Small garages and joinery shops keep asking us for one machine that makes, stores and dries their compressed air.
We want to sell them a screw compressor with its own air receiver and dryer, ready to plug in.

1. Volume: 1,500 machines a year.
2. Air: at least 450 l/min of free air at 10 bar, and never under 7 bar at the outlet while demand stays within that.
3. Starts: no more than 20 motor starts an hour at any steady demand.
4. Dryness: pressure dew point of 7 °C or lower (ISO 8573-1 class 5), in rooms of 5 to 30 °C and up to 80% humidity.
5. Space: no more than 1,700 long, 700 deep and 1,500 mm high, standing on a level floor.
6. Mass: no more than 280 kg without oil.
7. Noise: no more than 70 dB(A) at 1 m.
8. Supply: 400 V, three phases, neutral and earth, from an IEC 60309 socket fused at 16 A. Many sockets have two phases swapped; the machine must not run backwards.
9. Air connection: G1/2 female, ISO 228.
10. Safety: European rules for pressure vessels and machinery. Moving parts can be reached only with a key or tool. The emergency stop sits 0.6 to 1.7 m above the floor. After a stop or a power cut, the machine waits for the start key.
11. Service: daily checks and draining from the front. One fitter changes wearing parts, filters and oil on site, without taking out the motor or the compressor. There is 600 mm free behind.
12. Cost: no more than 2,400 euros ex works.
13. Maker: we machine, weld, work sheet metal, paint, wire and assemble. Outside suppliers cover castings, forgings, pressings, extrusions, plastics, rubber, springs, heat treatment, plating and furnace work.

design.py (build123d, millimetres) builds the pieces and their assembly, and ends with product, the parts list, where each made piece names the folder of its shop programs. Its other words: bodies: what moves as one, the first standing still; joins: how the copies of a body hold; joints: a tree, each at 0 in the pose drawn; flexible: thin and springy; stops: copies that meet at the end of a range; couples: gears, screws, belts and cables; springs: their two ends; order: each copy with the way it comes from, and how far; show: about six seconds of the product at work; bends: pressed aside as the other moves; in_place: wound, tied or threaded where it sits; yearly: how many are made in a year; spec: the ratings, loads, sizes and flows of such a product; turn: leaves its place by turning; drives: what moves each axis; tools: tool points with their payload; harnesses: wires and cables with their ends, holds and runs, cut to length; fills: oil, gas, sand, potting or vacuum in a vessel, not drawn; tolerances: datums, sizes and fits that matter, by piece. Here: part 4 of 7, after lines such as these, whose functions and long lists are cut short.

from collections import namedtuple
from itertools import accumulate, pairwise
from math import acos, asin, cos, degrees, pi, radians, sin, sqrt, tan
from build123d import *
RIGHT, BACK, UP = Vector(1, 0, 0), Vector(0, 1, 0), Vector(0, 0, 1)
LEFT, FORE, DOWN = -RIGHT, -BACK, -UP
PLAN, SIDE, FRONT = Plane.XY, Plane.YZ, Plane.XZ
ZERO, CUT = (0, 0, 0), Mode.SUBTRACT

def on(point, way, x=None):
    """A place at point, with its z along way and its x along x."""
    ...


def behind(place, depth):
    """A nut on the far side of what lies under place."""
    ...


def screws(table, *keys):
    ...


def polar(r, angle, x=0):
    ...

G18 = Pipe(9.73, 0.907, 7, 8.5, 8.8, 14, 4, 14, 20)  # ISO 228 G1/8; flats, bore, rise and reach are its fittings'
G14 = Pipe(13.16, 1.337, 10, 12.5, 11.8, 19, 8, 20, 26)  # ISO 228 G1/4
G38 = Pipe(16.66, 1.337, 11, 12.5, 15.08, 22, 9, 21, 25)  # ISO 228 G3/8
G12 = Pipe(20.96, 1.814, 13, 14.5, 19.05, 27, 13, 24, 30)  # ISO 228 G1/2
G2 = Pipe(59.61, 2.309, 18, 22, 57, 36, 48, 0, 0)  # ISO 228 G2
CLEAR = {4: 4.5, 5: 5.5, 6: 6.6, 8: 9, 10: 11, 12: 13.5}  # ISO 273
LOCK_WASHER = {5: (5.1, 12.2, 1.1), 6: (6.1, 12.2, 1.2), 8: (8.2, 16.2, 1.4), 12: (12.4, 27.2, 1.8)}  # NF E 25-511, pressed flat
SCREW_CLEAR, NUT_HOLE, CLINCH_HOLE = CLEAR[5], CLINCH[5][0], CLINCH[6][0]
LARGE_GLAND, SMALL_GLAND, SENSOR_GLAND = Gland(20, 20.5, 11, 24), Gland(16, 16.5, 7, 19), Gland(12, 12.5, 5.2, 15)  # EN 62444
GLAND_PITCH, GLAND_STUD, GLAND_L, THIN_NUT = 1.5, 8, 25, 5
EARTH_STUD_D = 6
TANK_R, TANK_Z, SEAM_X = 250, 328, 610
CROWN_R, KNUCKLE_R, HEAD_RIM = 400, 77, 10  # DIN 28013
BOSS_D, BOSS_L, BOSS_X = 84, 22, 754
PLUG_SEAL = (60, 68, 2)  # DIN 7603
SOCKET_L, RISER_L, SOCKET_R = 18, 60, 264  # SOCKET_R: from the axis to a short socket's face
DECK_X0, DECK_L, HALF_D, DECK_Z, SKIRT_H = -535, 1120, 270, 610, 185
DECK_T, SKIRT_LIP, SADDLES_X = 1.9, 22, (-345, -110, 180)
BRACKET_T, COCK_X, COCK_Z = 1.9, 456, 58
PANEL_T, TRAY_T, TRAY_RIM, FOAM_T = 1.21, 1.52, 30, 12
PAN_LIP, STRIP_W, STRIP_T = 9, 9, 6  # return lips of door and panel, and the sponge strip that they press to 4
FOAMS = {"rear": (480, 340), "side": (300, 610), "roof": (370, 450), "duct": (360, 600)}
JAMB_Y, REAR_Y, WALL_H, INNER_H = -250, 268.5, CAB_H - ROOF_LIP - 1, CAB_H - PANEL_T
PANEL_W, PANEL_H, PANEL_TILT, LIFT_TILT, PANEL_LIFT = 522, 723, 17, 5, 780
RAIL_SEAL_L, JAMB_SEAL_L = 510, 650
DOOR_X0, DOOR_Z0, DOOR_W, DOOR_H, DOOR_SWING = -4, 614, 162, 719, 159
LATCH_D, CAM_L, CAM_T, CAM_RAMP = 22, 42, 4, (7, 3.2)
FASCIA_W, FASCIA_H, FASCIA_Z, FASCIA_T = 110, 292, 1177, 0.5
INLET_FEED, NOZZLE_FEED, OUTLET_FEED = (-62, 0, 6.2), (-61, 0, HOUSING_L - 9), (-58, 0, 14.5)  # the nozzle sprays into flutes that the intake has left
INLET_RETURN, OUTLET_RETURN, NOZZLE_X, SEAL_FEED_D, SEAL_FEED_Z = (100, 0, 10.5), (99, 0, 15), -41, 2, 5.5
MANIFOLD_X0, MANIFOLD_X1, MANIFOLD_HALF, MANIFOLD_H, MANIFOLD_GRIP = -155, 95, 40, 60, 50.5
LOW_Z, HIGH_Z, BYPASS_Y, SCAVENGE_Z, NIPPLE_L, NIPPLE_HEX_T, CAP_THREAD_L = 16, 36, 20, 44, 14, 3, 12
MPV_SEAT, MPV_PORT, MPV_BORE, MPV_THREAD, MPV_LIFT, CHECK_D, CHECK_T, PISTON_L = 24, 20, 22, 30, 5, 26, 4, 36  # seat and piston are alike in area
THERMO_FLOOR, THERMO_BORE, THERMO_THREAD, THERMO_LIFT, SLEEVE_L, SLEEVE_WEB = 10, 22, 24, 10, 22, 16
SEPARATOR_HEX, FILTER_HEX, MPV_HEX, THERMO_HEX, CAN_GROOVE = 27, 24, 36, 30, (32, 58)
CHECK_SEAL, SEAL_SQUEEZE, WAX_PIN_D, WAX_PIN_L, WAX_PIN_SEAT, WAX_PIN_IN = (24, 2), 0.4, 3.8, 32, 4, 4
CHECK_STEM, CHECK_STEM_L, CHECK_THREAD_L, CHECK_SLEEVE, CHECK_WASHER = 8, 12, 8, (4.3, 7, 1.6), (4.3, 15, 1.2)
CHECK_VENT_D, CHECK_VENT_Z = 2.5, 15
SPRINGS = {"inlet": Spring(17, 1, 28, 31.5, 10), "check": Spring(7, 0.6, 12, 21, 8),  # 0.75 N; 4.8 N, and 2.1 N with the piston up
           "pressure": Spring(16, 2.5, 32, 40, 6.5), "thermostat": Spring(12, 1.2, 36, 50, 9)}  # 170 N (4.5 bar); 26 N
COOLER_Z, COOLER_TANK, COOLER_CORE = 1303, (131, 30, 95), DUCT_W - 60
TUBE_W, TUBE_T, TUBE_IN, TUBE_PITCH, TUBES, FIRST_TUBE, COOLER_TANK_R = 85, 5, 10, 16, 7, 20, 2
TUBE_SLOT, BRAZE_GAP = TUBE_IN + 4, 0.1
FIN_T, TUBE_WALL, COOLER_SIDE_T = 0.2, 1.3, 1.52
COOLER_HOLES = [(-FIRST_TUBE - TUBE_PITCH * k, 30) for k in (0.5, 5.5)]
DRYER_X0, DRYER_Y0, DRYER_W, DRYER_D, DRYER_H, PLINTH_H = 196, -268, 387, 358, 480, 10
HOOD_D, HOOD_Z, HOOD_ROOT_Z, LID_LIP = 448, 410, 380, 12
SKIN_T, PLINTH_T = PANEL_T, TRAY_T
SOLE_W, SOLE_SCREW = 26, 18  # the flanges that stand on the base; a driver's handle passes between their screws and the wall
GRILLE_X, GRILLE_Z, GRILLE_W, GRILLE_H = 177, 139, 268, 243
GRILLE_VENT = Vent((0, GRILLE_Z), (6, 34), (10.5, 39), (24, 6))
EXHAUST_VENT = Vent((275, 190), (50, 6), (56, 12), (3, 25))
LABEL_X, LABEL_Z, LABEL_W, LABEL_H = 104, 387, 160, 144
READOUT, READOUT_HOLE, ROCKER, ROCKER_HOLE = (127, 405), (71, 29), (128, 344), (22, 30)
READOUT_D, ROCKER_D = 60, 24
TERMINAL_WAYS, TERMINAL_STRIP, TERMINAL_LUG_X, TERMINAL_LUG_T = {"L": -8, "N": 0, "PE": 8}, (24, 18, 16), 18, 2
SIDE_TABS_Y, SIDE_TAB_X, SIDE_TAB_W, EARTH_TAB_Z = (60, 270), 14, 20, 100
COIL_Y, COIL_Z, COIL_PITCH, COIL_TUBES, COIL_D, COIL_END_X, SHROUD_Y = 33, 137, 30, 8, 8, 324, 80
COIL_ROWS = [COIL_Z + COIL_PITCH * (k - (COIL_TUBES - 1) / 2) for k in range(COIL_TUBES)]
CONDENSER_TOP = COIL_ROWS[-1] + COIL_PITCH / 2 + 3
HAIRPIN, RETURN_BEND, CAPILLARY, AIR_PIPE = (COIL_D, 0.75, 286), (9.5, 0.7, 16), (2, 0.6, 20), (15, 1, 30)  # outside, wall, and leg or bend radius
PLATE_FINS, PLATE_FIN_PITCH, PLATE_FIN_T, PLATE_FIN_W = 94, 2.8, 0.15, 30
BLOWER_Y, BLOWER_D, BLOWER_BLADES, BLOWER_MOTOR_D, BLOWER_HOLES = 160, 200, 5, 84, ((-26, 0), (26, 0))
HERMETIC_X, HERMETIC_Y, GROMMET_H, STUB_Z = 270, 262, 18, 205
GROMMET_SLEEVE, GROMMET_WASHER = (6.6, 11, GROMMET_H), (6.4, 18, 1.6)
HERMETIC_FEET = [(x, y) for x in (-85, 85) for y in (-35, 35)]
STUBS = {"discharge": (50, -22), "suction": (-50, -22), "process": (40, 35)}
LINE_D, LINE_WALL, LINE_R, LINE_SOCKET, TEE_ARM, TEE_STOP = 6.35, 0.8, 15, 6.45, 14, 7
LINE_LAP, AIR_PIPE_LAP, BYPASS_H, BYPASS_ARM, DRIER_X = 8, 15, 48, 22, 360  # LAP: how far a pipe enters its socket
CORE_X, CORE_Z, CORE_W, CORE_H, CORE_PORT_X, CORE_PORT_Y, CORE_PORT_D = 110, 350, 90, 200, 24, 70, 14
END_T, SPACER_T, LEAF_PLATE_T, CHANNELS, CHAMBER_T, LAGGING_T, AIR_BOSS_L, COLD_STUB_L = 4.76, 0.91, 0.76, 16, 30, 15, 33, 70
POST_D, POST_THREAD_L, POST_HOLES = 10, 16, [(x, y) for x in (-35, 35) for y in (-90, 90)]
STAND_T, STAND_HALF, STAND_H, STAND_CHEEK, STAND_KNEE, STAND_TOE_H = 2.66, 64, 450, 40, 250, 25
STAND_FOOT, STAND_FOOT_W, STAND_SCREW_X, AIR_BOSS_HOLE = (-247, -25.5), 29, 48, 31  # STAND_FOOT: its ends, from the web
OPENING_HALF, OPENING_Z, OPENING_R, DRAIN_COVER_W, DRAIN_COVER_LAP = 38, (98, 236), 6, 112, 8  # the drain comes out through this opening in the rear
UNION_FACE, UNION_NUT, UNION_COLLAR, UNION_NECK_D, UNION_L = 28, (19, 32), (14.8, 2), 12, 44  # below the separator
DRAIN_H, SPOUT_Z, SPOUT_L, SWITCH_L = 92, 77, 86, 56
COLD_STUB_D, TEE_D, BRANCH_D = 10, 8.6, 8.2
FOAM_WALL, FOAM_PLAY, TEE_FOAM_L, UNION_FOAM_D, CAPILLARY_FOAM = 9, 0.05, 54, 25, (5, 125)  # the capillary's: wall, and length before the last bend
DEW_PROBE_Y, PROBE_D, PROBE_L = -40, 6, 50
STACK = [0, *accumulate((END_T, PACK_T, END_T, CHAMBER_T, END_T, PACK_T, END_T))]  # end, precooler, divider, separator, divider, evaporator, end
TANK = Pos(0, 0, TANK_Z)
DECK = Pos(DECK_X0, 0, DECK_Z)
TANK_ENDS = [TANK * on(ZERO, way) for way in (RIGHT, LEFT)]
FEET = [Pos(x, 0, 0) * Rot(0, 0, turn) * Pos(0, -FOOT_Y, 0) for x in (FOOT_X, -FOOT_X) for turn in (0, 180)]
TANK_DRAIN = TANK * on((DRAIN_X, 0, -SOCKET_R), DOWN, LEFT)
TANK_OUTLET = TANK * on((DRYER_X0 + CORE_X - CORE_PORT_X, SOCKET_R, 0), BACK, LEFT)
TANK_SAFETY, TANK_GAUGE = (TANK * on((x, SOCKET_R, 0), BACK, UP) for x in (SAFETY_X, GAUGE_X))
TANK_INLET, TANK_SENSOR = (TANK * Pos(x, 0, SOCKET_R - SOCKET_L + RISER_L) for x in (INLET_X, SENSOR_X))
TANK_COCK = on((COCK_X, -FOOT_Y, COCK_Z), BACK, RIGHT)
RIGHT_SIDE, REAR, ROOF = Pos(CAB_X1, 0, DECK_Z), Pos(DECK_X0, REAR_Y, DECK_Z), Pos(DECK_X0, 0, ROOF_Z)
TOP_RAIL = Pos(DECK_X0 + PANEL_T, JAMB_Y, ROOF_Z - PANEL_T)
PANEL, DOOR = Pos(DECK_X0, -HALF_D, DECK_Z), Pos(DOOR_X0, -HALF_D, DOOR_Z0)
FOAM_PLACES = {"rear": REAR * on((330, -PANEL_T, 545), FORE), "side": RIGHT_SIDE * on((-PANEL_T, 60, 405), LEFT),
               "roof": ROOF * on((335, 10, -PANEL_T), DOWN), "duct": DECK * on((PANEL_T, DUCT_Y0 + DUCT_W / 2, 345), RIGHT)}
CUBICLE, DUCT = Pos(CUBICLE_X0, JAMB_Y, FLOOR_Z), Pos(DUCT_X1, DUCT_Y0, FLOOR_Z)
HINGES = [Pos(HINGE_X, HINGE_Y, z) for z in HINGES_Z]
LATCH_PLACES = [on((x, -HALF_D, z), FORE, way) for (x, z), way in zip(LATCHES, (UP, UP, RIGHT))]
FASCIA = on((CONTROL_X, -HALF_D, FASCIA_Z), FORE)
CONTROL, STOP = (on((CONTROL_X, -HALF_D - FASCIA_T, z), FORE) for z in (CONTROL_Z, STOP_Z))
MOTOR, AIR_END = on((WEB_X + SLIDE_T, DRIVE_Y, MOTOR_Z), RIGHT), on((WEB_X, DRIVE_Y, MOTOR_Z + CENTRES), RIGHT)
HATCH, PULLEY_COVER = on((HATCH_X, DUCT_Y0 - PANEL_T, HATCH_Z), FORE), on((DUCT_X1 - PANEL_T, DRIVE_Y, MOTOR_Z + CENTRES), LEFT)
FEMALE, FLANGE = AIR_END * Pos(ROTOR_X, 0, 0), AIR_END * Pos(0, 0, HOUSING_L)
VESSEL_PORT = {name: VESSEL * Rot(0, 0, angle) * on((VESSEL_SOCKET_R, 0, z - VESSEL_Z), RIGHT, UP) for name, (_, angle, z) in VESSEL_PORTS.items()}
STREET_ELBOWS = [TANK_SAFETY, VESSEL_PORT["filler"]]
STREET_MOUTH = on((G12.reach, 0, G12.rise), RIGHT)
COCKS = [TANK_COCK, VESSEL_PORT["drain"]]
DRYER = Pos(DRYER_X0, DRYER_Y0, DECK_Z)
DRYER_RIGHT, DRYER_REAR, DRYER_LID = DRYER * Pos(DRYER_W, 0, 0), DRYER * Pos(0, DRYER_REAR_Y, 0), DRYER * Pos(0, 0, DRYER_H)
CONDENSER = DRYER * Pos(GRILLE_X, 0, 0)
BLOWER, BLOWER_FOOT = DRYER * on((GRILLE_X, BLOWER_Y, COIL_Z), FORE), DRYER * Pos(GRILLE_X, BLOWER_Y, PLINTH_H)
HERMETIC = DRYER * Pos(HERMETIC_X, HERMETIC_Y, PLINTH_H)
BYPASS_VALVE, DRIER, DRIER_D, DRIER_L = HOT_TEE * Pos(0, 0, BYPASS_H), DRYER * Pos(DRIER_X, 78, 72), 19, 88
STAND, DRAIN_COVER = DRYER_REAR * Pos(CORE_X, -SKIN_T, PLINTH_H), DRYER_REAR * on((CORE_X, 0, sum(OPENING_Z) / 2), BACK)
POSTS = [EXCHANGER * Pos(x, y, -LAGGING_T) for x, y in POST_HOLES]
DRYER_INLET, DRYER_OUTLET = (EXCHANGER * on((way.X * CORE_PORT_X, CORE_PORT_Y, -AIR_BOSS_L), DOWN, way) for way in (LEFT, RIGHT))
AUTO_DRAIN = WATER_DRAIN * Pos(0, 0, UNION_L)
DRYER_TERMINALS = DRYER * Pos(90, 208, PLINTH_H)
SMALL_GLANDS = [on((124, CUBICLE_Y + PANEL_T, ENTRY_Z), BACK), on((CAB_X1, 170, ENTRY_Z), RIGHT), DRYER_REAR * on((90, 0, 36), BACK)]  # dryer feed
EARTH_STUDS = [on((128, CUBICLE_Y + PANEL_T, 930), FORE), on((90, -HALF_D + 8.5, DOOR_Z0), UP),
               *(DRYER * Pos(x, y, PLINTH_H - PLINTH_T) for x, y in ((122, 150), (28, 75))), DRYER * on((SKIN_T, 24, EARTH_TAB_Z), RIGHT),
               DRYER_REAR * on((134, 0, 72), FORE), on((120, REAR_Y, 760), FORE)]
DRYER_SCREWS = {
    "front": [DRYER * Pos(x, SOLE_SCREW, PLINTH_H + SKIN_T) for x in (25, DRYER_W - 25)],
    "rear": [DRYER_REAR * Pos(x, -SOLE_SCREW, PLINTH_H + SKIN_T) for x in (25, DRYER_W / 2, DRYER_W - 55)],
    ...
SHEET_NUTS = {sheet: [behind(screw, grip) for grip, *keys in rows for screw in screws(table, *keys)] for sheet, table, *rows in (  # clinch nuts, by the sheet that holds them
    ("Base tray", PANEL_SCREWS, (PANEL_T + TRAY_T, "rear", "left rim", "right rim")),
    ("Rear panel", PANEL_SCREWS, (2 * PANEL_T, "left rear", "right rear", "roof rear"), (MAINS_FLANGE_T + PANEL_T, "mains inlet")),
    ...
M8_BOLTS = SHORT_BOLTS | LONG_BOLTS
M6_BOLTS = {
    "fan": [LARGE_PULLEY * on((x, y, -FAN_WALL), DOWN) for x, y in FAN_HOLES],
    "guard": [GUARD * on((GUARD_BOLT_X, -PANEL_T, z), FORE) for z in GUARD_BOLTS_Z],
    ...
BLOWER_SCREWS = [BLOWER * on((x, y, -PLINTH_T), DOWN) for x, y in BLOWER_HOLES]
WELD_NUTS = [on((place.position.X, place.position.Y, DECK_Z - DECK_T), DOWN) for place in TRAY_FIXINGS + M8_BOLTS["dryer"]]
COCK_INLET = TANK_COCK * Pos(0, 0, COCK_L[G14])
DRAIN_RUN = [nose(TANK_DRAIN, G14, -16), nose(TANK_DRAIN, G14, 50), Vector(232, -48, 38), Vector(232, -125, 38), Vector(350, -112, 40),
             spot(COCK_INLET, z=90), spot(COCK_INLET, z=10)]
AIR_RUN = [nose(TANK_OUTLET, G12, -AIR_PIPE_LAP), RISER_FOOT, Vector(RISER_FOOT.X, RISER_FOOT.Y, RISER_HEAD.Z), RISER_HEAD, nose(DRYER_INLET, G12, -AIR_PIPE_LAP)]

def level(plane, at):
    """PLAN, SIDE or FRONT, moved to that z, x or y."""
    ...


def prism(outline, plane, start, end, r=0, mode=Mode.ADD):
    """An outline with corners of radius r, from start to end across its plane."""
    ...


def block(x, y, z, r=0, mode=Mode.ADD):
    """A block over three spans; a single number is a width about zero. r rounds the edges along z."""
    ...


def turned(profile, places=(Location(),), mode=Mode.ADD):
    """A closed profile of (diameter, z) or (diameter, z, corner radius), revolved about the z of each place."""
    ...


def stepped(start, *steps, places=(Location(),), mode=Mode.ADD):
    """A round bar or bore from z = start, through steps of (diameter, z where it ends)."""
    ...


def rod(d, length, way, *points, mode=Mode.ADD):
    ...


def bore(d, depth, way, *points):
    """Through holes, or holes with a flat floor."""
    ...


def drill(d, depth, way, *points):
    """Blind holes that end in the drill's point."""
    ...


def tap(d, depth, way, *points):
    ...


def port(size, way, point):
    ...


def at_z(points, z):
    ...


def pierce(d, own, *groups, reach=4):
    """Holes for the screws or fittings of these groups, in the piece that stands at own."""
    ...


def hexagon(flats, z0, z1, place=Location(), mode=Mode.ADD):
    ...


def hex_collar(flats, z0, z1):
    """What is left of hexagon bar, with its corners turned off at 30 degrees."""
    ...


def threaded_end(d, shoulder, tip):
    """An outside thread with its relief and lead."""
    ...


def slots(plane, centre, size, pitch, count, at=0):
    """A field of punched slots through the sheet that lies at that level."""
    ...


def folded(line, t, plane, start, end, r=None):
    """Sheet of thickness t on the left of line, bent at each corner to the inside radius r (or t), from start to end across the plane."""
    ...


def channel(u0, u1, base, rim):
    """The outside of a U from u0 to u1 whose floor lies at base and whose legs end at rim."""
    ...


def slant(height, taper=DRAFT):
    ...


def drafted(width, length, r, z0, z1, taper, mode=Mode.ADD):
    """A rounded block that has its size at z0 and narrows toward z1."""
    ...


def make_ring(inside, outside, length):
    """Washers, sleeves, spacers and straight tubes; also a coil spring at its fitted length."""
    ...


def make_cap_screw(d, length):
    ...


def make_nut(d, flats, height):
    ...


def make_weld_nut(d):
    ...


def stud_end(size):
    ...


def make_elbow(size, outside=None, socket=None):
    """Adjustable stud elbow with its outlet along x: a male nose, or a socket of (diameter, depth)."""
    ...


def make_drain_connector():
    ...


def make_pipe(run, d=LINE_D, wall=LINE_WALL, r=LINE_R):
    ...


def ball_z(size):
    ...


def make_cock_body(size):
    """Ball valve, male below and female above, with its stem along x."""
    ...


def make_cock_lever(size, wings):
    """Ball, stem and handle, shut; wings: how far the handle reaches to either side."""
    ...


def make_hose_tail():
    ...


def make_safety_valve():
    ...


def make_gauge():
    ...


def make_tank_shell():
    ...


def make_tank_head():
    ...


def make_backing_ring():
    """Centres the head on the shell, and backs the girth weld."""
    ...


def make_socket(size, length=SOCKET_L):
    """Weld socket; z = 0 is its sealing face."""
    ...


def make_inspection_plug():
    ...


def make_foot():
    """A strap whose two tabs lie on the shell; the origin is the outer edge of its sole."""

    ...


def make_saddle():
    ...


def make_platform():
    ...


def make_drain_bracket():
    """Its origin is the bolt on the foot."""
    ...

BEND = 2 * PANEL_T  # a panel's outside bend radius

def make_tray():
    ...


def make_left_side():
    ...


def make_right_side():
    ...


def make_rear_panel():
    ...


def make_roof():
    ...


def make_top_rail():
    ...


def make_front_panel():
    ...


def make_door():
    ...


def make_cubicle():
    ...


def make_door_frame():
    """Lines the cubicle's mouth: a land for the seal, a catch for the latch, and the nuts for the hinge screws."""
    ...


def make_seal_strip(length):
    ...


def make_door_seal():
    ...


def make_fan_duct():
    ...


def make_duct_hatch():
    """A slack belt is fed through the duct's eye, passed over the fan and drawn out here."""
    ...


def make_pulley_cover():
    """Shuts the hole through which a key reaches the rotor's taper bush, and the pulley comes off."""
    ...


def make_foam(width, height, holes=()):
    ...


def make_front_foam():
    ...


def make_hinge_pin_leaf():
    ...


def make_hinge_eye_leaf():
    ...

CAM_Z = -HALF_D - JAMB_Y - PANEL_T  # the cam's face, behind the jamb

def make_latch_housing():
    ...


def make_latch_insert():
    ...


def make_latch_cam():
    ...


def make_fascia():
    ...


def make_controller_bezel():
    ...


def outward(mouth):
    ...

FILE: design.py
def make_check_poppet():
    with BuildPart() as poppet:
        stepped(0, (CHECK_D, CHECK_T), (CHECK_STEM - 0.05, CHECK_T + CHECK_STEM_L))
        chamfer([poppet.edges().sort_by(Axis.Z)[k] for k in (0, -1)], 0.5)
        bore(CHECK_SEAL[0], CHECK_SEAL[1] - SEAL_SQUEEZE, UP, ZERO)
        tap(4, CHECK_THREAD_L, UP, ZERO)
    return poppet.part


def make_check_seal():
    """Holds the receiver's air while the vessel is vented; a screw and washer clamp its middle, and the sleeve and the poppet's rim limit its squeeze."""
    return make_ring(CHECK_SLEEVE[1] - 0.2, *CHECK_SEAL)


PISTON_RING_Z, PISTON_FLOOR = 26, 32


def make_pressure_piston():
    """It guides the check poppet and seats its spring; a cross hole vents the guide."""
    d = MPV_BORE - 0.06
    with BuildPart() as piston:
        stepped(0, (12, 18), (d, PISTON_RING_Z - 1.25), (MPV_BORE - 3.3, PISTON_RING_Z + 1.25), (d, PISTON_L))
        chamfer(piston.edges().sort_by(Axis.Z)[-1], 0.5)
        bore(CHECK_STEM, CHECK_STEM_L + SPRINGS["check"].fitted, UP, ZERO)
        bore(CHECK_VENT_D, d / 2, BACK, UP * CHECK_VENT_Z)
        bore(16.5, PISTON_L - PISTON_FLOOR, DOWN, (0, 0, PISTON_L))
    return piston.part


def make_pressure_cap():
    """z = 0 is the manifold's top."""
    piston = MPV_SEAT + CHECK_T - MANIFOLD_H
    roof = piston + PISTON_FLOOR + SPRINGS["pressure"].fitted
    with BuildPart() as cap:
        rod(26, roof + 4, UP, ZERO)
        chamfer(cap.edges().sort_by(Axis.Z)[-1], 1)
        hex_collar(MPV_HEX, 0, 12)
        threaded_end(MPV_THREAD, 0, -CAP_THREAD_L)
        stepped(-CAP_THREAD_L, (MPV_BORE, piston + PISTON_L + MPV_LIFT), (17, roof), (2, roof + 4), mode=CUT)
        turned([(0, 0), (MPV_BORE + 1.4, 0), (MPV_BORE, 2), (0, 2)], [Pos(0, 0, -CAP_THREAD_L)], CUT)  # lead-in for the piston's O-ring
    return cap.part


def make_thermostat_sleeve():
    with BuildPart() as sleeve:
        rod(THERMO_BORE - 0.06, SLEEVE_L, UP, ZERO)
        chamfer(sleeve.edges().filter_by(GeomType.CIRCLE), 0.3)
        stepped(0, (18, SLEEVE_WEB - 4), (8, SLEEVE_WEB), (18, SLEEVE_L), mode=CUT)
        bore(3, SLEEVE_L, UP, *((*polar(7.2, a), 0) for a in range(0, 360, 45)))
    return sleeve.part


def make_wax_capsule():
    with BuildPart() as capsule:
        stepped(3, (9.8, SLEEVE_WEB - 4), (8, SLEEVE_L + 10))
        hexagon(10, SLEEVE_WEB - 9, SLEEVE_WEB - 5)
        bore(WAX_PIN_D + 0.1, WAX_PIN_L - WAX_PIN_IN, UP, ZERO)
    return capsule.part


def make_thermostat_cap():
    """z = 0 is the manifold's top. The sleeve shuts the bypass with its side, and runs on freely toward the cap as the wax grows hotter."""
    floor = THERMO_FLOOR - MANIFOLD_H
    with BuildPart() as cap:
        hex_collar(THERMO_HEX, 0, 9)
        threaded_end(THERMO_THREAD, 0, -CAP_THREAD_L)
        stepped(-CAP_THREAD_L, (13, floor + SLEEVE_WEB + SPRINGS["thermostat"].fitted), mode=CUT)
    return cap.part


def make_blow_off_valve():
    """Solenoid valve with its coil upward and a push-in outlet toward +x."""
    with BuildPart() as valve:
        stud_end(G18)
        block(24, 20, (6, 34), 2)
        block(22, (10, 42), (6, 34), 3)
        rod(12, 6, BACK, (0, 42, 20))
        rod(12, 10, RIGHT, (12, 0, 20))
    return valve.part


# ---------------------------------------------------------------- oil cooler
TUBES_X = [-FIRST_TUBE - TUBE_PITCH * k for k in range(TUBES)]


def make_cooler_tank():
    """Its port is at the origin, and the tubes enter from +y."""
    length, width, height = COOLER_TANK
    with BuildPart() as tank:
        block((-length, 0), width, height)
        fillet(tank.edges().filter_by(Axis.X), COOLER_TANK_R)
        port(G38, LEFT, ZERO)
        drill(14, length - 11, LEFT, ZERO)
        with BuildSketch(level(FRONT, width / 2)), Locations(*((x, 0) for x in TUBES_X)):
            SlotOverall(TUBE_W + BRAZE_GAP, TUBE_T + BRAZE_GAP, rotation=90)
        extrude(amount=TUBE_SLOT, mode=CUT)
        tap(6, 15, BACK, *((x, -width / 2, z) for x, z in COOLER_HOLES))
    return tank.part


def make_cooler_tube():
    with BuildPart() as tube:
        with BuildSketch(FRONT):
            SlotOverall(TUBE_W, TUBE_T, rotation=90)
            SlotOverall(TUBE_W - 2 * TUBE_WALL, TUBE_T - 2 * TUBE_WALL, rotation=90, mode=CUT)
        extrude(amount=COOLER_CORE / 2 + TUBE_IN, both=True)
    return tube.part


def make_cooler_fin(size):
    """Folded strip: walls along x, crests at the top and bottom in turn. In a tube it also ties the flat walls against the pressure."""
    height, half = size.height, FIN_T / 2
    upper, lower = [], []
    for k in range(size.walls):
        x, rising = k * size.pitch, 1 if k % 2 == 0 else -1
        upper += [(x - rising * half, FIN_T), (x - rising * half, height)][::rising]
        lower += [(x + rising * half, 0), (x + rising * half, height - FIN_T)][::rising]
    upper[0], lower[-1] = (-half, 0), (lower[-1][0], height)
    with BuildPart() as fin:
        prism(lower + upper[::-1], FRONT, 0, size.length)
    return fin.part


def make_cooler_side():
    with BuildPart() as side:
        block(COOLER_SIDE_T, COOLER_CORE, TUBE_W)
    return side.part


# ---------------------------------------------------------------- dryer housing
def make_dryer_base():
    edge = 2 * PLINTH_T
    with BuildPart() as base:
        folded(channel(0, DRYER_W, PLINTH_H, 0), PLINTH_T, FRONT, edge, DRYER_D - edge)
        folded(channel(0, DRYER_D, PLINTH_H, 0), PLINTH_T, SIDE, edge, DRYER_W - edge)
        slots(PLAN, (DRYER_W / 2, sum(SIDE_TABS_Y) / 2), (3, SIDE_TAB_W + 1), (DRYER_W - 2 * SIDE_TAB_X, SIDE_TABS_Y[1] - SIDE_TABS_Y[0]), (2, 2), PLINTH_H)
        pierce(CLEAR[8], DRYER, M8_BOLTS["dryer"], reach=6)
        pierce(NUT_HOLE, DRYER, SHEET_NUTS["Dryer base"])
        pierce(CLINCH_HOLE, DRYER, [HERMETIC * Pos(x, y) for x, y in HERMETIC_FEET])
        pierce(EARTH_STUD_D, DRYER, EARTH_STUDS[2:4])
    return base.part


def make_dryer_spacer():
    return make_ring(CLEAR[8], 20, PLINTH_H - PLINTH_T)


def make_dryer_front():
    top = DRYER_H - 2 * SKIN_T
    with BuildPart() as front:
        folded([(0, top), (0, PLINTH_H), (SOLE_W, PLINTH_H)], SKIN_T, SIDE, 3 * SKIN_T, DRYER_W - 3 * SKIN_T)
        folded(channel(SKIN_T, DRYER_W - SKIN_T, 0, 14), SKIN_T, PLAN, PLINTH_H + 2 * SKIN_T, top)
        block((SKIN_T, 2 * SKIN_T), (14, 36), (EARTH_TAB_Z - 12, EARTH_TAB_Z + 12))  # for an earth stud
        pierce(EARTH_STUD_D, DRYER, EARTH_STUDS[4:5])
        with BuildSketch(FRONT):
            for centre, size in (((GRILLE_X, GRILLE_Z), (GRILLE_W, GRILLE_H)), (READOUT, READOUT_HOLE), (ROCKER, ROCKER_HOLE)):
                with Locations(centre):
                    Rectangle(*size)
        extrude(amount=-SKIN_T, mode=CUT)
        pierce(SCREW_CLEAR, DRYER, DRYER_SCREWS["front"])
    return front.part


def make_dryer_rear():
    top = DRYER_H - SKIN_T
    with BuildPart() as rear:
        folded([(-SOLE_W, PLINTH_H), (0, PLINTH_H), (0, top), (-12, top)], SKIN_T, SIDE, 3, DRYER_W - 3)
        slots(FRONT, *EXHAUST_VENT)
        pierce(SCREW_CLEAR, DRYER_REAR, screws(DRYER_SCREWS, "rear", "stand legs", "drain cover"))
        pierce(CLEAR[6], DRYER_REAR, M6_BOLTS["exchanger"])
        pierce(NUT_HOLE, DRYER_REAR, SHEET_NUTS["Dryer rear"])
        pierce(EARTH_STUD_D, DRYER_REAR, EARTH_STUDS[5:6])
        pierce(AIR_BOSS_HOLE, DRYER_REAR, [DRYER_INLET, DRYER_OUTLET], reach=20)
        pierce(SMALL_GLAND.hole, DRYER_REAR, SMALL_GLANDS[2:])
        block((CORE_X - OPENING_HALF, CORE_X + OPENING_HALF), (-SKIN_T, 0), OPENING_Z, mode=CUT)
    return rear.part


def make_exchanger_stand():
    """A channel behind the exchanger, on two legs beside the drain. Its left cheek runs forward as a gusset, to a foot under two of the dryer's bolts."""
    (toe, heel), low, left = STAND_FOOT, 3 * SKIN_T, STAND_T - STAND_HALF
    with BuildPart() as stand:
        folded(channel(-STAND_HALF, STAND_HALF, 0, -STAND_CHEEK), STAND_T, PLAN, low, STAND_H)
        block((-STAND_HALF, left + 2 * STAND_T), (heel, 0), (0, 3 * STAND_T), mode=CUT)  # relief for the foot's bend
        folded([(-STAND_HALF - STAND_FOOT_W, 0), (left, 0), (left, STAND_TOE_H)], STAND_T, FRONT, toe, heel)
        prism([(toe, STAND_TOE_H), (-STAND_CHEEK, STAND_TOE_H), (-STAND_CHEEK, STAND_KNEE)], SIDE, -STAND_HALF, left)
        prism(channel(-OPENING_HALF, OPENING_HALF, -OPENING_R, OPENING_Z[1] - PLINTH_H), FRONT, -STAND_T, 0, OPENING_R, CUT)
        pierce(AIR_BOSS_HOLE, STAND, [DRYER_INLET, DRYER_OUTLET], reach=20)
        pierce(CLEAR[6], STAND, POSTS)
        pierce(CLEAR[8], STAND, M8_BOLTS["dryer"])
        pierce(SCREW_CLEAR, STAND, DRYER_SCREWS["stand foot"])
        pierce(NUT_HOLE, STAND, SHEET_NUTS["Exchanger stand"])
    return stand.part


def make_drain_cover():
    """It slides off over the drain's spout."""
    with BuildPart() as cover:
        block(DRAIN_COVER_W, OPENING_Z[1] - OPENING_Z[0] + 2 * DRAIN_COVER_LAP, (0, SKIN_T), 5)
        pierce(SCREW_CLEAR, DRAIN_COVER, DRYER_SCREWS["drain cover"])
        pierce(14, DRAIN_COVER, [AUTO_DRAIN * on(UP * SPOUT_Z, RIGHT)], reach=SPOUT_L)
    return cover.part


def make_dryer_left_side():
    edge, sill = 2 * SKIN_T, PLINTH_H + 2 * SKIN_T
    with BuildPart() as side:
        prism([(0, sill), (DRYER_D - edge, sill), (DRYER_D - edge, HOOD_ROOT_Z), (HOOD_D, HOOD_Z), (HOOD_D, DRYER_H), (0, DRYER_H)], SIDE, 0, SKIN_T)
        folded([(20, DRYER_D), (0, DRYER_D), (0, DRYER_D - 20)], SKIN_T, PLAN, sill, HOOD_ROOT_Z - 10)
        folded([(0, 30), (0, PLINTH_H), (SIDE_TAB_X - 2, PLINTH_H)], SKIN_T, FRONT, 42, DRYER_D - SOLE_W - 4)
        for y in SIDE_TABS_Y:
            folded([(edge, PLINTH_H), (SIDE_TAB_X, PLINTH_H), (SIDE_TAB_X, 3)], SKIN_T, FRONT, y - SIDE_TAB_W / 2, y + SIDE_TAB_W / 2)
        pierce(SCREW_CLEAR, DRYER, screws(DRYER_SCREWS, "left", "lid left"))
    return side.part


def make_dryer_right_side():
    left = make_dryer_left_side()
    with BuildPart() as side:
        mirror(left, SIDE)
    return side.part


def make_dryer_lid():
    with BuildPart() as lid:
        folded([(HOOD_D, -20), (HOOD_D, 0), (-SKIN_T, 0), (-SKIN_T, -LID_LIP)], SKIN_T, SIDE, 3 * SKIN_T, DRYER_W - 3 * SKIN_T)
        folded(channel(SKIN_T, DRYER_W - SKIN_T, 0, -36), SKIN_T, FRONT, 16, HOOD_D - 4)
        pierce(NUT_HOLE, DRYER_LID, SHEET_NUTS["Dryer lid"])
    return lid.part


def make_dryer_grille():
    half = GRILLE_W / 2 + 2 * SKIN_T
    with BuildPart() as grille:
        folded(channel(-half, half, SKIN_T, 19), SKIN_T, PLAN, GRILLE_Z - GRILLE_H / 2 - 4, GRILLE_Z + GRILLE_H / 2 + 4)
        slots(FRONT, *GRILLE_VENT, SKIN_T)
        pierce(SCREW_CLEAR, CONDENSER, screws(DRYER_SCREWS, "grille left", "grille right"))
    return grille.part


def make_dryer_fascia():
    with BuildPart() as fascia:
        with BuildSketch():
            RectangleRounded(LABEL_W, LABEL_H, 4)
            for (x, z), size in ((READOUT, READOUT_HOLE), (ROCKER, ROCKER_HOLE)):
                with Locations((x - LABEL_X, z - LABEL_Z)):
                    Rectangle(size[0] + 2, size[1] + 2, mode=CUT)
        extrude(amount=FASCIA_T)
    return fascia.part


def snap_in_body(hole, depth):
    """The part of a panel device behind the panel, with a barb at each side."""
    half, behind = hole[0] / 2, -FASCIA_T - SKIN_T
    block(hole[0] - 0.2, hole[1] - 0.2, (-depth, 0))
    prism([(-half - 0.6, behind), (-half + 0.5, behind - 8), (half - 0.5, behind - 8), (half + 0.6, behind)], FRONT, -6, 6)


def make_dryer_controller():
    with BuildPart() as controller:
        snap_in_body(READOUT_HOLE, READOUT_D)
        block(81, 38, (0, 5), 3)
        block((-33, 21), 28, (4, 5), 1, CUT)
        for y in (-13, -3.5, 6):
            block((25, 36), (y, y + 7), (5, 6), 1)
    return controller.part


def make_switch_frame():
    with BuildPart() as frame:
        snap_in_body(ROCKER_HOLE, ROCKER_D)
        block(27, 34, (0, 2.5), 1.5)
        block(19, 26.5, (-7, 2.5), mode=CUT)
        bore(3.1, 21, RIGHT, (-10.5, 0, 0))
    return frame.part


def make_switch_rocker():
    with BuildPart() as rocker:
        prism([(-11.5, -2), (11.5, -2), (11.5, 3.5), (0, 4.5), (-11.5, 8)], SIDE, -9.3, 9.3)
        rod(3, 20.8, RIGHT, (-10.4, 0, 0))
    return rocker.part


def make_terminal_strip():
    width, depth, height = TERMINAL_STRIP
    with BuildPart() as strip:
        block(width, depth, (0, height))
        block(2 * TERMINAL_LUG_X + 10, 11, (0, TERMINAL_LUG_T), 3)
        bore(4, 4, DOWN, *((x, y, height) for x in TERMINAL_WAYS.values() for y in (-depth / 4, depth / 4)))
        pierce(SCREW_CLEAR, DRYER_TERMINALS, DRYER_SCREWS["terminals"])
    return strip.part


# ---------------------------------------------------------------- condenser and refrigerant circuit
def make_condenser_frame():
    half, top = GRILLE_W / 2 + SKIN_T, CONDENSER_TOP
    with BuildPart() as frame:
        folded(channel(-half, half, SHROUD_Y, 4), SKIN_T, PLAN, PLINTH_H + 3, top - 2 * SKIN_T)
        folded([(SHROUD_Y + SOLE_W, PLINTH_H + SKIN_T), (SHROUD_Y, PLINTH_H + SKIN_T), (SHROUD_Y, top), (4, top)], SKIN_T, SIDE, 2 * SKIN_T - half, half - 2 * SKIN_T)
        bore(BLOWER_D + 10, SKIN_T, FORE, (0, SHROUD_Y, COIL_Z))
        bore(COIL_D, 2 * half, RIGHT, *((-half, COIL_Y, z) for z in COIL_ROWS))
        pierce(NUT_HOLE, CONDENSER, SHEET_NUTS["Condenser frame"])
        pierce(SCREW_CLEAR, CONDENSER, DRYER_SCREWS["condenser"])
    return frame.part


def make_condenser_fins():
    """Plates stacked along z, each spaced from the next by the collars that grip the tubes."""
    length, tubes = (PLATE_FINS - 1) * PLATE_FIN_PITCH + PLATE_FIN_T, [(0, z - COIL_Z, 0) for z in COIL_ROWS]
    with BuildPart() as fins:
        with Locations(*((0, 0, k * PLATE_FIN_PITCH + PLATE_FIN_T / 2) for k in range(PLATE_FINS))):
            Box(PLATE_FIN_W, COIL_PITCH * COIL_TUBES, PLATE_FIN_T)
        rod(COIL_D + 2 * PLATE_FIN_T, length, UP, *tubes)
        bore(COIL_D, length, UP, *tubes)
    return fins.part


def make_u_tube(d, wall, leg):
    """Its ends lie at x = 0, a tube pitch apart, and its bend toward +x."""
    half = COIL_PITCH / 2
    with BuildPart() as tube:
        with BuildLine() as path:
            Line((0, -half), (leg, -half))
            CenterArc((leg, 0), half, -90, 180)
            Line((leg, half), (0, half))
        with BuildSketch(SIDE), Locations((-half, 0)):
            Circle(d / 2)
            Circle(d / 2 - wall, mode=CUT)
        sweep(path=path.wire())
    return tube.part


def make_blower_motor():
    with BuildPart() as motor:
        stepped(0, (72, 14), (BLOWER_MOTOR_D, 42), (72, 54), (26, 60))
        bore(4, 8, UP, *at_z(BLOWER_HOLES, 0))
        stepped(6, (8.1, 16), (40, 40), (8.1, 60), mode=CUT)
    return motor.part


def make_blower_wheel():
    middle = BLOWER_Y - SHROUD_Y
    with BuildPart() as blade:
        with BuildSketch(Plane((0, 0, middle), x_dir=RIGHT, z_dir=UP.rotate(Axis.X, -24))) as outline:
            Polygon((16, -10), (BLOWER_D / 2 - 5, -36), (BLOWER_D / 2 - 5, 36), (16, 10), align=None)
            fillet(outline.vertices().group_by(Axis.X)[-1], 16)
        extrude(amount=0.6, both=True)
    with BuildPart() as wheel:
        stepped(7, (8, 16.1), (39, 39.9), (8, middle - 10), (48, middle + 10))
        with PolarLocations(0, BLOWER_BLADES):
            add(blade.part)
    return wheel.part


def make_blower_bracket():
    half, top = 40, COIL_Z - PLINTH_H + 20
    with BuildPart() as bracket:
        folded([(0, top), (0, 0), (SOLE_W, 0)], PLINTH_T, SIDE, 2 * PLINTH_T - half, half - 2 * PLINTH_T)
        folded(channel(-half, half, 0, 14), PLINTH_T, PLAN, 2 * PLINTH_T, top)
        pierce(SCREW_CLEAR, BLOWER_FOOT, DRYER_SCREWS["blower"])
        pierce(CLEAR[4], BLOWER_FOOT, BLOWER_SCREWS)
    return bracket.part


def make_hermetic_compressor():
    with BuildPart() as compressor:
        with BuildSketch(level(PLAN, 12)):
            SlotOverall(160, 136)
        extrude(amount=160)
        fillet(compressor.edges().filter_by(Plane.XY), 40)
        with BuildSketch(level(PLAN, 100)):
            SlotOverall(164, 140)
        extrude(amount=8)
        block(194, 94, (10, 12), 12)
        rod(70, 4, UP, (0, 0, 11))
        block((-108, -70), 40, (55, 100), 4)  # starting relay
        rod(LINE_D, STUB_Z - 140, UP, *at_z(STUBS.values(), 140))
        bore(LINE_D - 2 * LINE_WALL, 40, DOWN, *at_z(STUBS.values(), STUB_Z))
        bore(16, 2, UP, *at_z(HERMETIC_FEET, 10))
    return compressor.part


def make_grommet():
    with BuildPart() as grommet:
        stepped(0, (24, 10), (16, 12), (20, GROMMET_H))
        bore(GROMMET_SLEEVE[1], GROMMET_H, UP, ZERO)
    return grommet.part


def make_tee():
    arms = [on(ZERO, way) for way in (UP, DOWN, RIGHT)]
    with BuildPart() as tee:
        stepped(-TEE_ARM, (TEE_D, TEE_ARM))
        rod(BRANCH_D, TEE_ARM, RIGHT, ZERO)
        stepped(TEE_STOP, (LINE_SOCKET, TEE_ARM), places=arms, mode=CUT)
        stepped(-TEE_STOP, (5.2, TEE_STOP), mode=CUT)
        bore(4.8, TEE_STOP, RIGHT, ZERO)
    return tee.part


def make_hot_gas_valve():
    low = TEE_STOP - BYPASS_H
    with BuildPart() as valve:
        turned([(0, low), (LINE_D, low), (LINE_D, -14), (20, -14), (20, 16), (44, 20), (44, 25), (18, 30), (18, 52), (0, 52)])
        rod(9, BYPASS_ARM, LEFT, ZERO)
        bore(LINE_SOCKET, LINE_LAP, RIGHT, LEFT * BYPASS_ARM)
    return valve.part


def make_filter_drier():
    with BuildPart() as drier:
        turned([(LINE_SOCKET, 0), (8.4, 0), (8.4, 9), (DRIER_D, 18), (DRIER_D, DRIER_L - 20), (4.5, DRIER_L - 9), (4.5, DRIER_L), (2.1, DRIER_L), (2.1, DRIER_L - 11),
                (17, DRIER_L - 21), (17, 19), (5, LINE_LAP + 1), (5, LINE_LAP), (LINE_SOCKET, LINE_LAP)])
    return drier.part


def make_pressure_switch():
    with BuildPart() as switch:
        stepped(0, (LINE_D, 26), (24, SWITCH_L))
        bore(LINE_D - 2 * LINE_WALL, 26, UP, ZERO)
    return switch.part


def make_access_valve():
    """For evacuating and charging: a valve core in a 1/4 flare, under its cap."""
    with BuildPart() as valve:
        stepped(0, (LINE_D, 26), (11, 32))
        hexagon(11.5, 22, 27)
        hexagon(14, 32, 44)
        bore(LINE_D - 2 * LINE_WALL, 26, UP, ZERO)
    return valve.part


# ---------------------------------------------------------------- heat exchanger, stacked along z
# Warm air goes down the precooler's left ports, up the evaporator's, through the separator, and up the precooler's right ports.
def exchanger_blank(thickness, corners):
    block(CORE_W, CORE_H, (0, thickness), 10)
    bore(CORE_PORT_D, thickness, UP, *((x * CORE_PORT_X, y * CORE_PORT_Y, 0) for x, y in corners))
    bore(POST_D + 2 * BRAZE_GAP, thickness, UP, *at_z(POST_HOLES, 0))


def make_air_plate():
    with BuildPart() as plate:
        exchanger_blank(END_T, ((-1, 1), (1, 1)))
    return plate.part


def make_cold_plate():
    with BuildPart() as plate:
        exchanger_blank(END_T, ((1, -1), (1, 1)))
    return plate.part


def make_parting_plate():
    with BuildPart() as plate:
        exchanger_blank(LEAF_PLATE_T, ((-1, -1), (1, -1), (1, 1), (-1, 1)))
    return plate.part


def make_channel_frame():
    """A winding channel between the left ports; the right ports pass by, in lands that meet those of the next frame and back the thin plate between."""
    x, y, land_x, land_y, rib_pitch = CORE_W / 2 - 7, CORE_PORT_Y + 10, -2, CORE_PORT_Y - 13, 20
    with BuildPart() as frame:
        exchanger_blank(SPACER_T, ((1, -1), (1, 1)))
        prism([(-x, -y), (land_x, -y), (land_x, -land_y), (x, -land_y), (x, land_y), (land_x, land_y), (land_x, y), (-x, y)], PLAN, 0, SPACER_T, 5, CUT)
        with BuildSketch(), Locations(*((11 if k % 2 else -11, k * rib_pitch) for k in range(-2, 3))):
            SlotOverall(62, 5)
        extrude(amount=SPACER_T)
    return frame.part


MESH, MESH_Y, SEPARATOR_R = (52, 50), 15, 2.5


def separator_frame(thickness):
    """Chilled air falls down the left passage, turns over the sump, rises through the mesh, and crosses a weir into the right passage."""
    outer, passage, chamber, sump, bay = CORE_W / 2 - 7, 29.5, 23, 11, CORE_PORT_X - 8
    roof, sill, weir, skirt, shelf, floor = CORE_PORT_Y + 9, CORE_PORT_Y - 9, 55, -28, -52, 16 - CORE_H / 2
    inlet = [(-chamber, weir), (-chamber, skirt), (-passage, skirt), (-passage, sill), (-bay, sill), (-bay, roof), (-outer, roof), (-outer, shelf + 3)]
    well = [(-sump, shelf - 3), (-sump, floor), (sump, floor), (sump, shelf - 3), (chamber, shelf)]
    outlet = [(chamber, weir), (passage, weir), (passage, -sill), (bay, -sill), (bay, -roof), (outer, -roof), (outer, roof), (-sump, roof), (-sump, weir)]
    with BuildPart(mode=Mode.PRIVATE) as frame:
        exchanger_blank(thickness, ((-1, -1),))
        prism(inlet + well + outlet, PLAN, 0, thickness, SEPARATOR_R, CUT)
        block(MESH[0], (MESH_Y - MESH[1] / 2, MESH_Y + MESH[1] / 2), (0, thickness), SEPARATOR_R, CUT)
    return frame.part


def make_water_separator():
    with BuildPart() as separator:
        add(separator_frame(CHAMBER_T))
        bore(G14.d, 17, BACK, (0, -CORE_H / 2, CHAMBER_T / 2))
        bore(G18.d, G18.depth, RIGHT, (-CORE_W / 2, DEW_PROBE_Y, CHAMBER_T / 2))
    return separator.part


def make_demister():
    with BuildPart() as mesh:
        block(MESH[0] - 0.2, MESH[1] - 0.2, (0, CHAMBER_T), SEPARATOR_R)
        with BuildSketch(FRONT), Locations((0, CHAMBER_T / 2)), GridLocations(8, 8, 6, 3):
            Rectangle(6, 6)
        extrude(amount=MESH[1], both=True, mode=CUT)
    return mesh.part


def make_air_boss():
    """z = 0 is the seat of its G1/2 port; a spanner holds its flats while a fitting is tightened."""
    with BuildPart() as boss:
        stepped(-AIR_BOSS_L - 4, (CORE_PORT_D - 0.1, -AIR_BOSS_L), (30, 0))
        chamfer(boss.edges().sort_by(Axis.Z)[-1], 0.5)
        hexagon(G12.flats, -AIR_BOSS_L - 4, 0, mode=Mode.INTERSECT)
        port(G12, DOWN, ZERO)
        bore(11.5, AIR_BOSS_L + 4, DOWN, ZERO)
    return boss.part

def make_cold_stub(socket, depth, passage):
    with BuildPart() as stub:
        stepped(-4, (CORE_PORT_D - 0.1, 0), (20, 3), (COLD_STUB_D, COLD_STUB_L))
        drill(passage, COLD_STUB_L + 4 - depth, UP, (0, 0, -4))
        drill(socket, depth, DOWN, (0, 0, COLD_STUB_L))
    return stub.part


def make_lagging(ports, d, side):
    """Half of the foam jacket; z = 0 is its floor. side: 1 for the rear half, -1 for the front half, which is turned over."""
    depth = STACK[-1] / 2
    with BuildPart() as shell:
        drafted(CORE_W + 2 * LAGGING_T, CORE_H + 2 * LAGGING_T, 20, depth, -LAGGING_T, 1)
        fillet(shell.edges().group_by(Axis.Z)[0], 4)
        drafted(CORE_W + 2 * slant(depth, 1), CORE_H + 2 * slant(depth, 1), 10, depth, 0, 1, mode=CUT)
        bore(d, LAGGING_T, DOWN, *((x * CORE_PORT_X, y * CORE_PORT_Y, 0) for x, y in ports))
        bore(24, LAGGING_T + 1, FORE, (0, 1 - CORE_H / 2, depth))
        bore(16.5, LAGGING_T, LEFT * side, (-side * CORE_W / 2, DEW_PROBE_Y, depth))
    return shell.part


def make_rear_insulation():
    half = make_lagging(((-1, 1), (1, 1)), 30, 1)
    with BuildPart() as shell:
        add(half)
        bore(POST_D, LAGGING_T, DOWN, *at_z(POST_HOLES, 0))
    return shell.part


def front_lagging(side):
    """The front half is parted through both stubs, so that it goes on when the pipes are brazed. side: 1 for its wide part, -1 for the corner."""
    half, depth = make_lagging(((-1, -1), (-1, 1)), 20, -1), STACK[-1] / 2
    with BuildPart() as shell:
        add(half)
        block(tuple(sorted((-CORE_PORT_X, side * CORE_W))), 2 * CORE_H, (-LAGGING_T, depth), mode=Mode.INTERSECT)
    return shell.part


def make_front_insulation():
    return front_lagging(1)


def make_corner_insulation():
    return front_lagging(-1)


# All that runs under the room's dew point is lagged. The foam tubes are slit, pushed on from the side and closed; the slit is left off
def make_pipe_lagging(run, d, wall, r):
    return make_pipe(run, d + FOAM_PLAY + 2 * wall, wall, r)


def make_straight_lagging(d, length):
    return make_ring(d + FOAM_PLAY, d + 2 * FOAM_WALL, length)


def make_tee_lagging():
    """From the compressor's shell to the top of the suction tee."""
    with BuildPart() as lagging:
        add(Pos(0, 0, TEE_ARM - TEE_FOAM_L) * make_ring(TEE_D + FOAM_PLAY, 2 * TEE_ARM, TEE_FOAM_L))
        bore(BRANCH_D + FOAM_PLAY, TEE_ARM, RIGHT, ZERO)
    return lagging.part


def make_exchanger_post():
    """The layers are stacked on four of these for the furnace; their tapped ends then carry the block on its stand."""
    with BuildPart() as post:
        rod(POST_D, LAGGING_T + STACK[-1], UP, ZERO)
        chamfer(post.edges().sort_by(Axis.Z)[-1], 0.5)
        tap(6, POST_THREAD_L, UP, ZERO)
    return post.part


def make_union_nipple():
    """It stays in the separator. Here and on the swivel, z = 0 is the seat of the separator's port."""
    with BuildPart() as nipple:
        stepped(-G14.stud, (G14.d, 0), (G38.d, UNION_FACE))
        hexagon(G14.flats, 0, UNION_FACE - G38.stud)
        stepped(-G14.stud, (G14.bore, UNION_FACE), mode=CUT)
    return nipple.part


def make_union_tail():
    """It is screwed into the drain, and the nut draws its sealed face onto the nipple: the drain comes off without turning."""
    collar_d, collar_t = UNION_COLLAR
    with BuildPart() as tail:
        stepped(UNION_FACE, (collar_d, UNION_FACE + collar_t), (UNION_NECK_D, UNION_L), (G14.d, UNION_L + G14.stud))
        hexagon(G14.flats, UNION_L - 6, UNION_L)
        stepped(UNION_FACE, (G14.bore, UNION_L + G14.stud), mode=CUT)
    return tail.part


def make_union_nut():
    with BuildPart() as nut:
        hexagon(G38.flats, *UNION_NUT)
        stepped(UNION_NUT[0], (G38.d, UNION_FACE + UNION_COLLAR[1]), (UNION_NECK_D + 0.3, UNION_NUT[1]), mode=CUT)
    return nut.part


def make_condensate_drain():
    """z = 0 is the seat of its G1/4 inlet; its spout points along x."""
    with BuildPart() as drain:
        block((-40, 30), 56, (0, DRAIN_H), 10)
        rod(10, SPOUT_L, RIGHT, UP * SPOUT_Z)
        stepped(0, (G14.d, G14.depth), (40, 62), mode=CUT)
        bore(7, SPOUT_L, RIGHT, UP * SPOUT_Z)
    return drain.part


# ---------------------------------------------------------------- assembly
def placed(piece, places):
    return [place * piece for place in places]


HALF_TURN = Rot(0, 0, 180)
GALLERY_PLUGS = [place * on(mouth, outward(mouth)) for place, mouths in ((AIR_END, (INLET_FEED, NOZZLE_FEED, INLET_RETURN)), (FLANGE, (OUTLET_FEED, OUTLET_RETURN))) for mouth in mouths]
CHANNEL_PITCH = SPACER_T + LEAF_PLATE_T

if __name__ == "__main__":
    assembly = Compound(children=[
        TANK * make_tank_shell(),  # Tank shell-1
        *placed(make_tank_head(), [end * Pos(0, 0, SEAM_X) for end in TANK_ENDS]),  # Tank head
        *placed(make_backing_ring(), [end * Pos(0, 0, SEAM_X - HEAD_RIM) for end in TANK_ENDS]),  # Backing ring
        *placed(make_socket(G2, BOSS_L), [end * Pos(0, 0, BOSS_X) for end in TANK_ENDS]),  # Inspection boss
        *placed(make_ring(*PLUG_SEAL), [end * Pos(0, 0, BOSS_X) for end in TANK_ENDS]),  # Plug seal
        *placed(make_inspection_plug(), [end * Pos(0, 0, BOSS_X + PLUG_SEAL[2]) for end in TANK_ENDS]),  # Inspection plug
        *placed(make_socket(G12), [TANK_OUTLET, TANK_SAFETY, VESSEL_PORT["filler"], VESSEL_PORT["inlet"]]),  # Large socket
        *placed(make_socket(G14), [TANK_DRAIN, TANK_GAUGE, VESSEL_PORT["drain"]]),  # Small socket
        TANK_INLET * make_socket(G12, RISER_L),  # Inlet socket-1
        TANK_SENSOR * make_socket(G14, RISER_L),  # Transducer socket-1
        *placed(make_foot(), FEET),  # Foot
        *placed(make_saddle(), [Pos(x, 0, DECK_Z - DECK_T) for x in SADDLES_X]),  # Saddle
        DECK * make_platform(),  # Platform-1
        *placed(make_weld_nut(8), WELD_NUTS),  # Weld nut
        M8_BOLTS["bracket"][0] * make_drain_bracket(),  # Drain bracket-1
        *placed(make_cock_body(G14), COCKS),  # Drain valve
        *placed(make_cock_lever(G14, (-24, 24)), [cock * Pos(0, 0, ball_z(G14)) for cock in COCKS]),  # Drain lever
        behind(TANK_COCK, BRACKET_T) * make_hose_tail(),  # Hose tail-1
        TANK_DRAIN * make_elbow(G14, 17, (10, 16)),  # Drain elbow-1
        COCK_INLET * make_drain_connector(),  # Drain connector-1
        Pos(DRAIN_RUN[0]) * make_pipe(DRAIN_RUN, 10, 1.75, 32),  # Drain tube-1
        *placed(make_elbow(G12, 27, (G12.d, G12.depth)), STREET_ELBOWS),  # Street elbow
        TANK_SAFETY * STREET_MOUTH * make_safety_valve(),  # Safety valve-1
        TANK_GAUGE * Rot(0, 0, 180) * make_gauge(),  # Pressure gauge-1
        *placed(make_elbow(G12, 26, (AIR_PIPE[0], AIR_PIPE_LAP)), [TANK_OUTLET, DRYER_INLET]),  # Pipe elbow
        Pos(AIR_RUN[0]) * make_pipe(AIR_RUN, *AIR_PIPE),  # Air pipe-1

        DECK * make_tray(),  # Base tray-1
        DECK * make_left_side(),  # Left side-1
        RIGHT_SIDE * make_right_side(),  # Right side-1
        REAR * make_rear_panel(),  # Rear panel-1
        ROOF * make_roof(),  # Roof-1
        TOP_RAIL * make_top_rail(),  # Top rail-1
        PANEL * make_front_panel(),  # Front panel-1
        DOOR * make_door(),  # Door-1
        CUBICLE * make_cubicle(),  # Cubicle-1
        DUCT * make_fan_duct(),  # Fan duct-1
        HATCH * make_duct_hatch(),  # Duct hatch-1
        PULLEY_COVER * make_pulley_cover(),  # Pulley cover-1
        PANEL * on((PANEL_W / 2, PANEL_T + FOAM_T, PANEL_H / 2), FORE) * make_front_foam(),  # Front foam-1
        FOAM_PLACES["rear"] * make_foam(*FOAMS["rear"]),  # Rear foam-1
        FOAM_PLACES["side"] * make_foam(*FOAMS["side"]),  # Side foam-1
        FOAM_PLACES["roof"] * make_foam(*FOAMS["roof"]),  # Roof foam-1
        FOAM_PLACES["duct"] * make_foam(*FOAMS["duct"]),  # Duct foam-1
        CUBICLE * make_door_frame(),  # Door frame-1
        on((DOOR_X0 + DOOR_W / 2 - 1, JAMB_Y, DOOR_Z0 - 1), FORE) * make_door_seal(),  # Door seal-1
        DECK * on((PANEL_W / 2, JAMB_Y, PANEL_H), FORE) * make_seal_strip(RAIL_SEAL_L),  # Rail seal-1
        DECK * on((BEND + STRIP_W / 2, JAMB_Y, WALL_H / 2 - 2), FORE, UP) * make_seal_strip(JAMB_SEAL_L),  # Jamb seal-1
        *placed(make_hinge_pin_leaf(), HINGES),  # Hinge pin leaf
        *placed(make_hinge_eye_leaf(), HINGES),  # Hinge eye leaf
        *placed(make_latch_housing(), LATCH_PLACES),  # Latch housing
        *placed(make_latch_insert(), LATCH_PLACES),  # Latch insert
        *placed(make_nut(LATCH_D, 27, THIN_NUT), [behind(latch, PANEL_T) for latch in LATCH_PLACES]),  # Latch nut
        *placed(make_latch_cam(), [latch * Pos(0, 0, CAM_Z) for latch in LATCH_PLACES]),  # Latch cam
        *placed(make_ring(*LOCK_WASHER[5]), [behind(latch, CAM_T - CAM_Z) for latch in LATCH_PLACES]),  # Cam washer
        *placed(make_cap_screw(5, 10), [behind(latch, CAM_T - CAM_Z + LOCK_WASHER[5][2]) for latch in LATCH_PLACES]),  # Cam screw

        FASCIA * make_fascia(),  # Door fascia-1
        CONTROL * make_controller_bezel(),  # Controller bezel-1
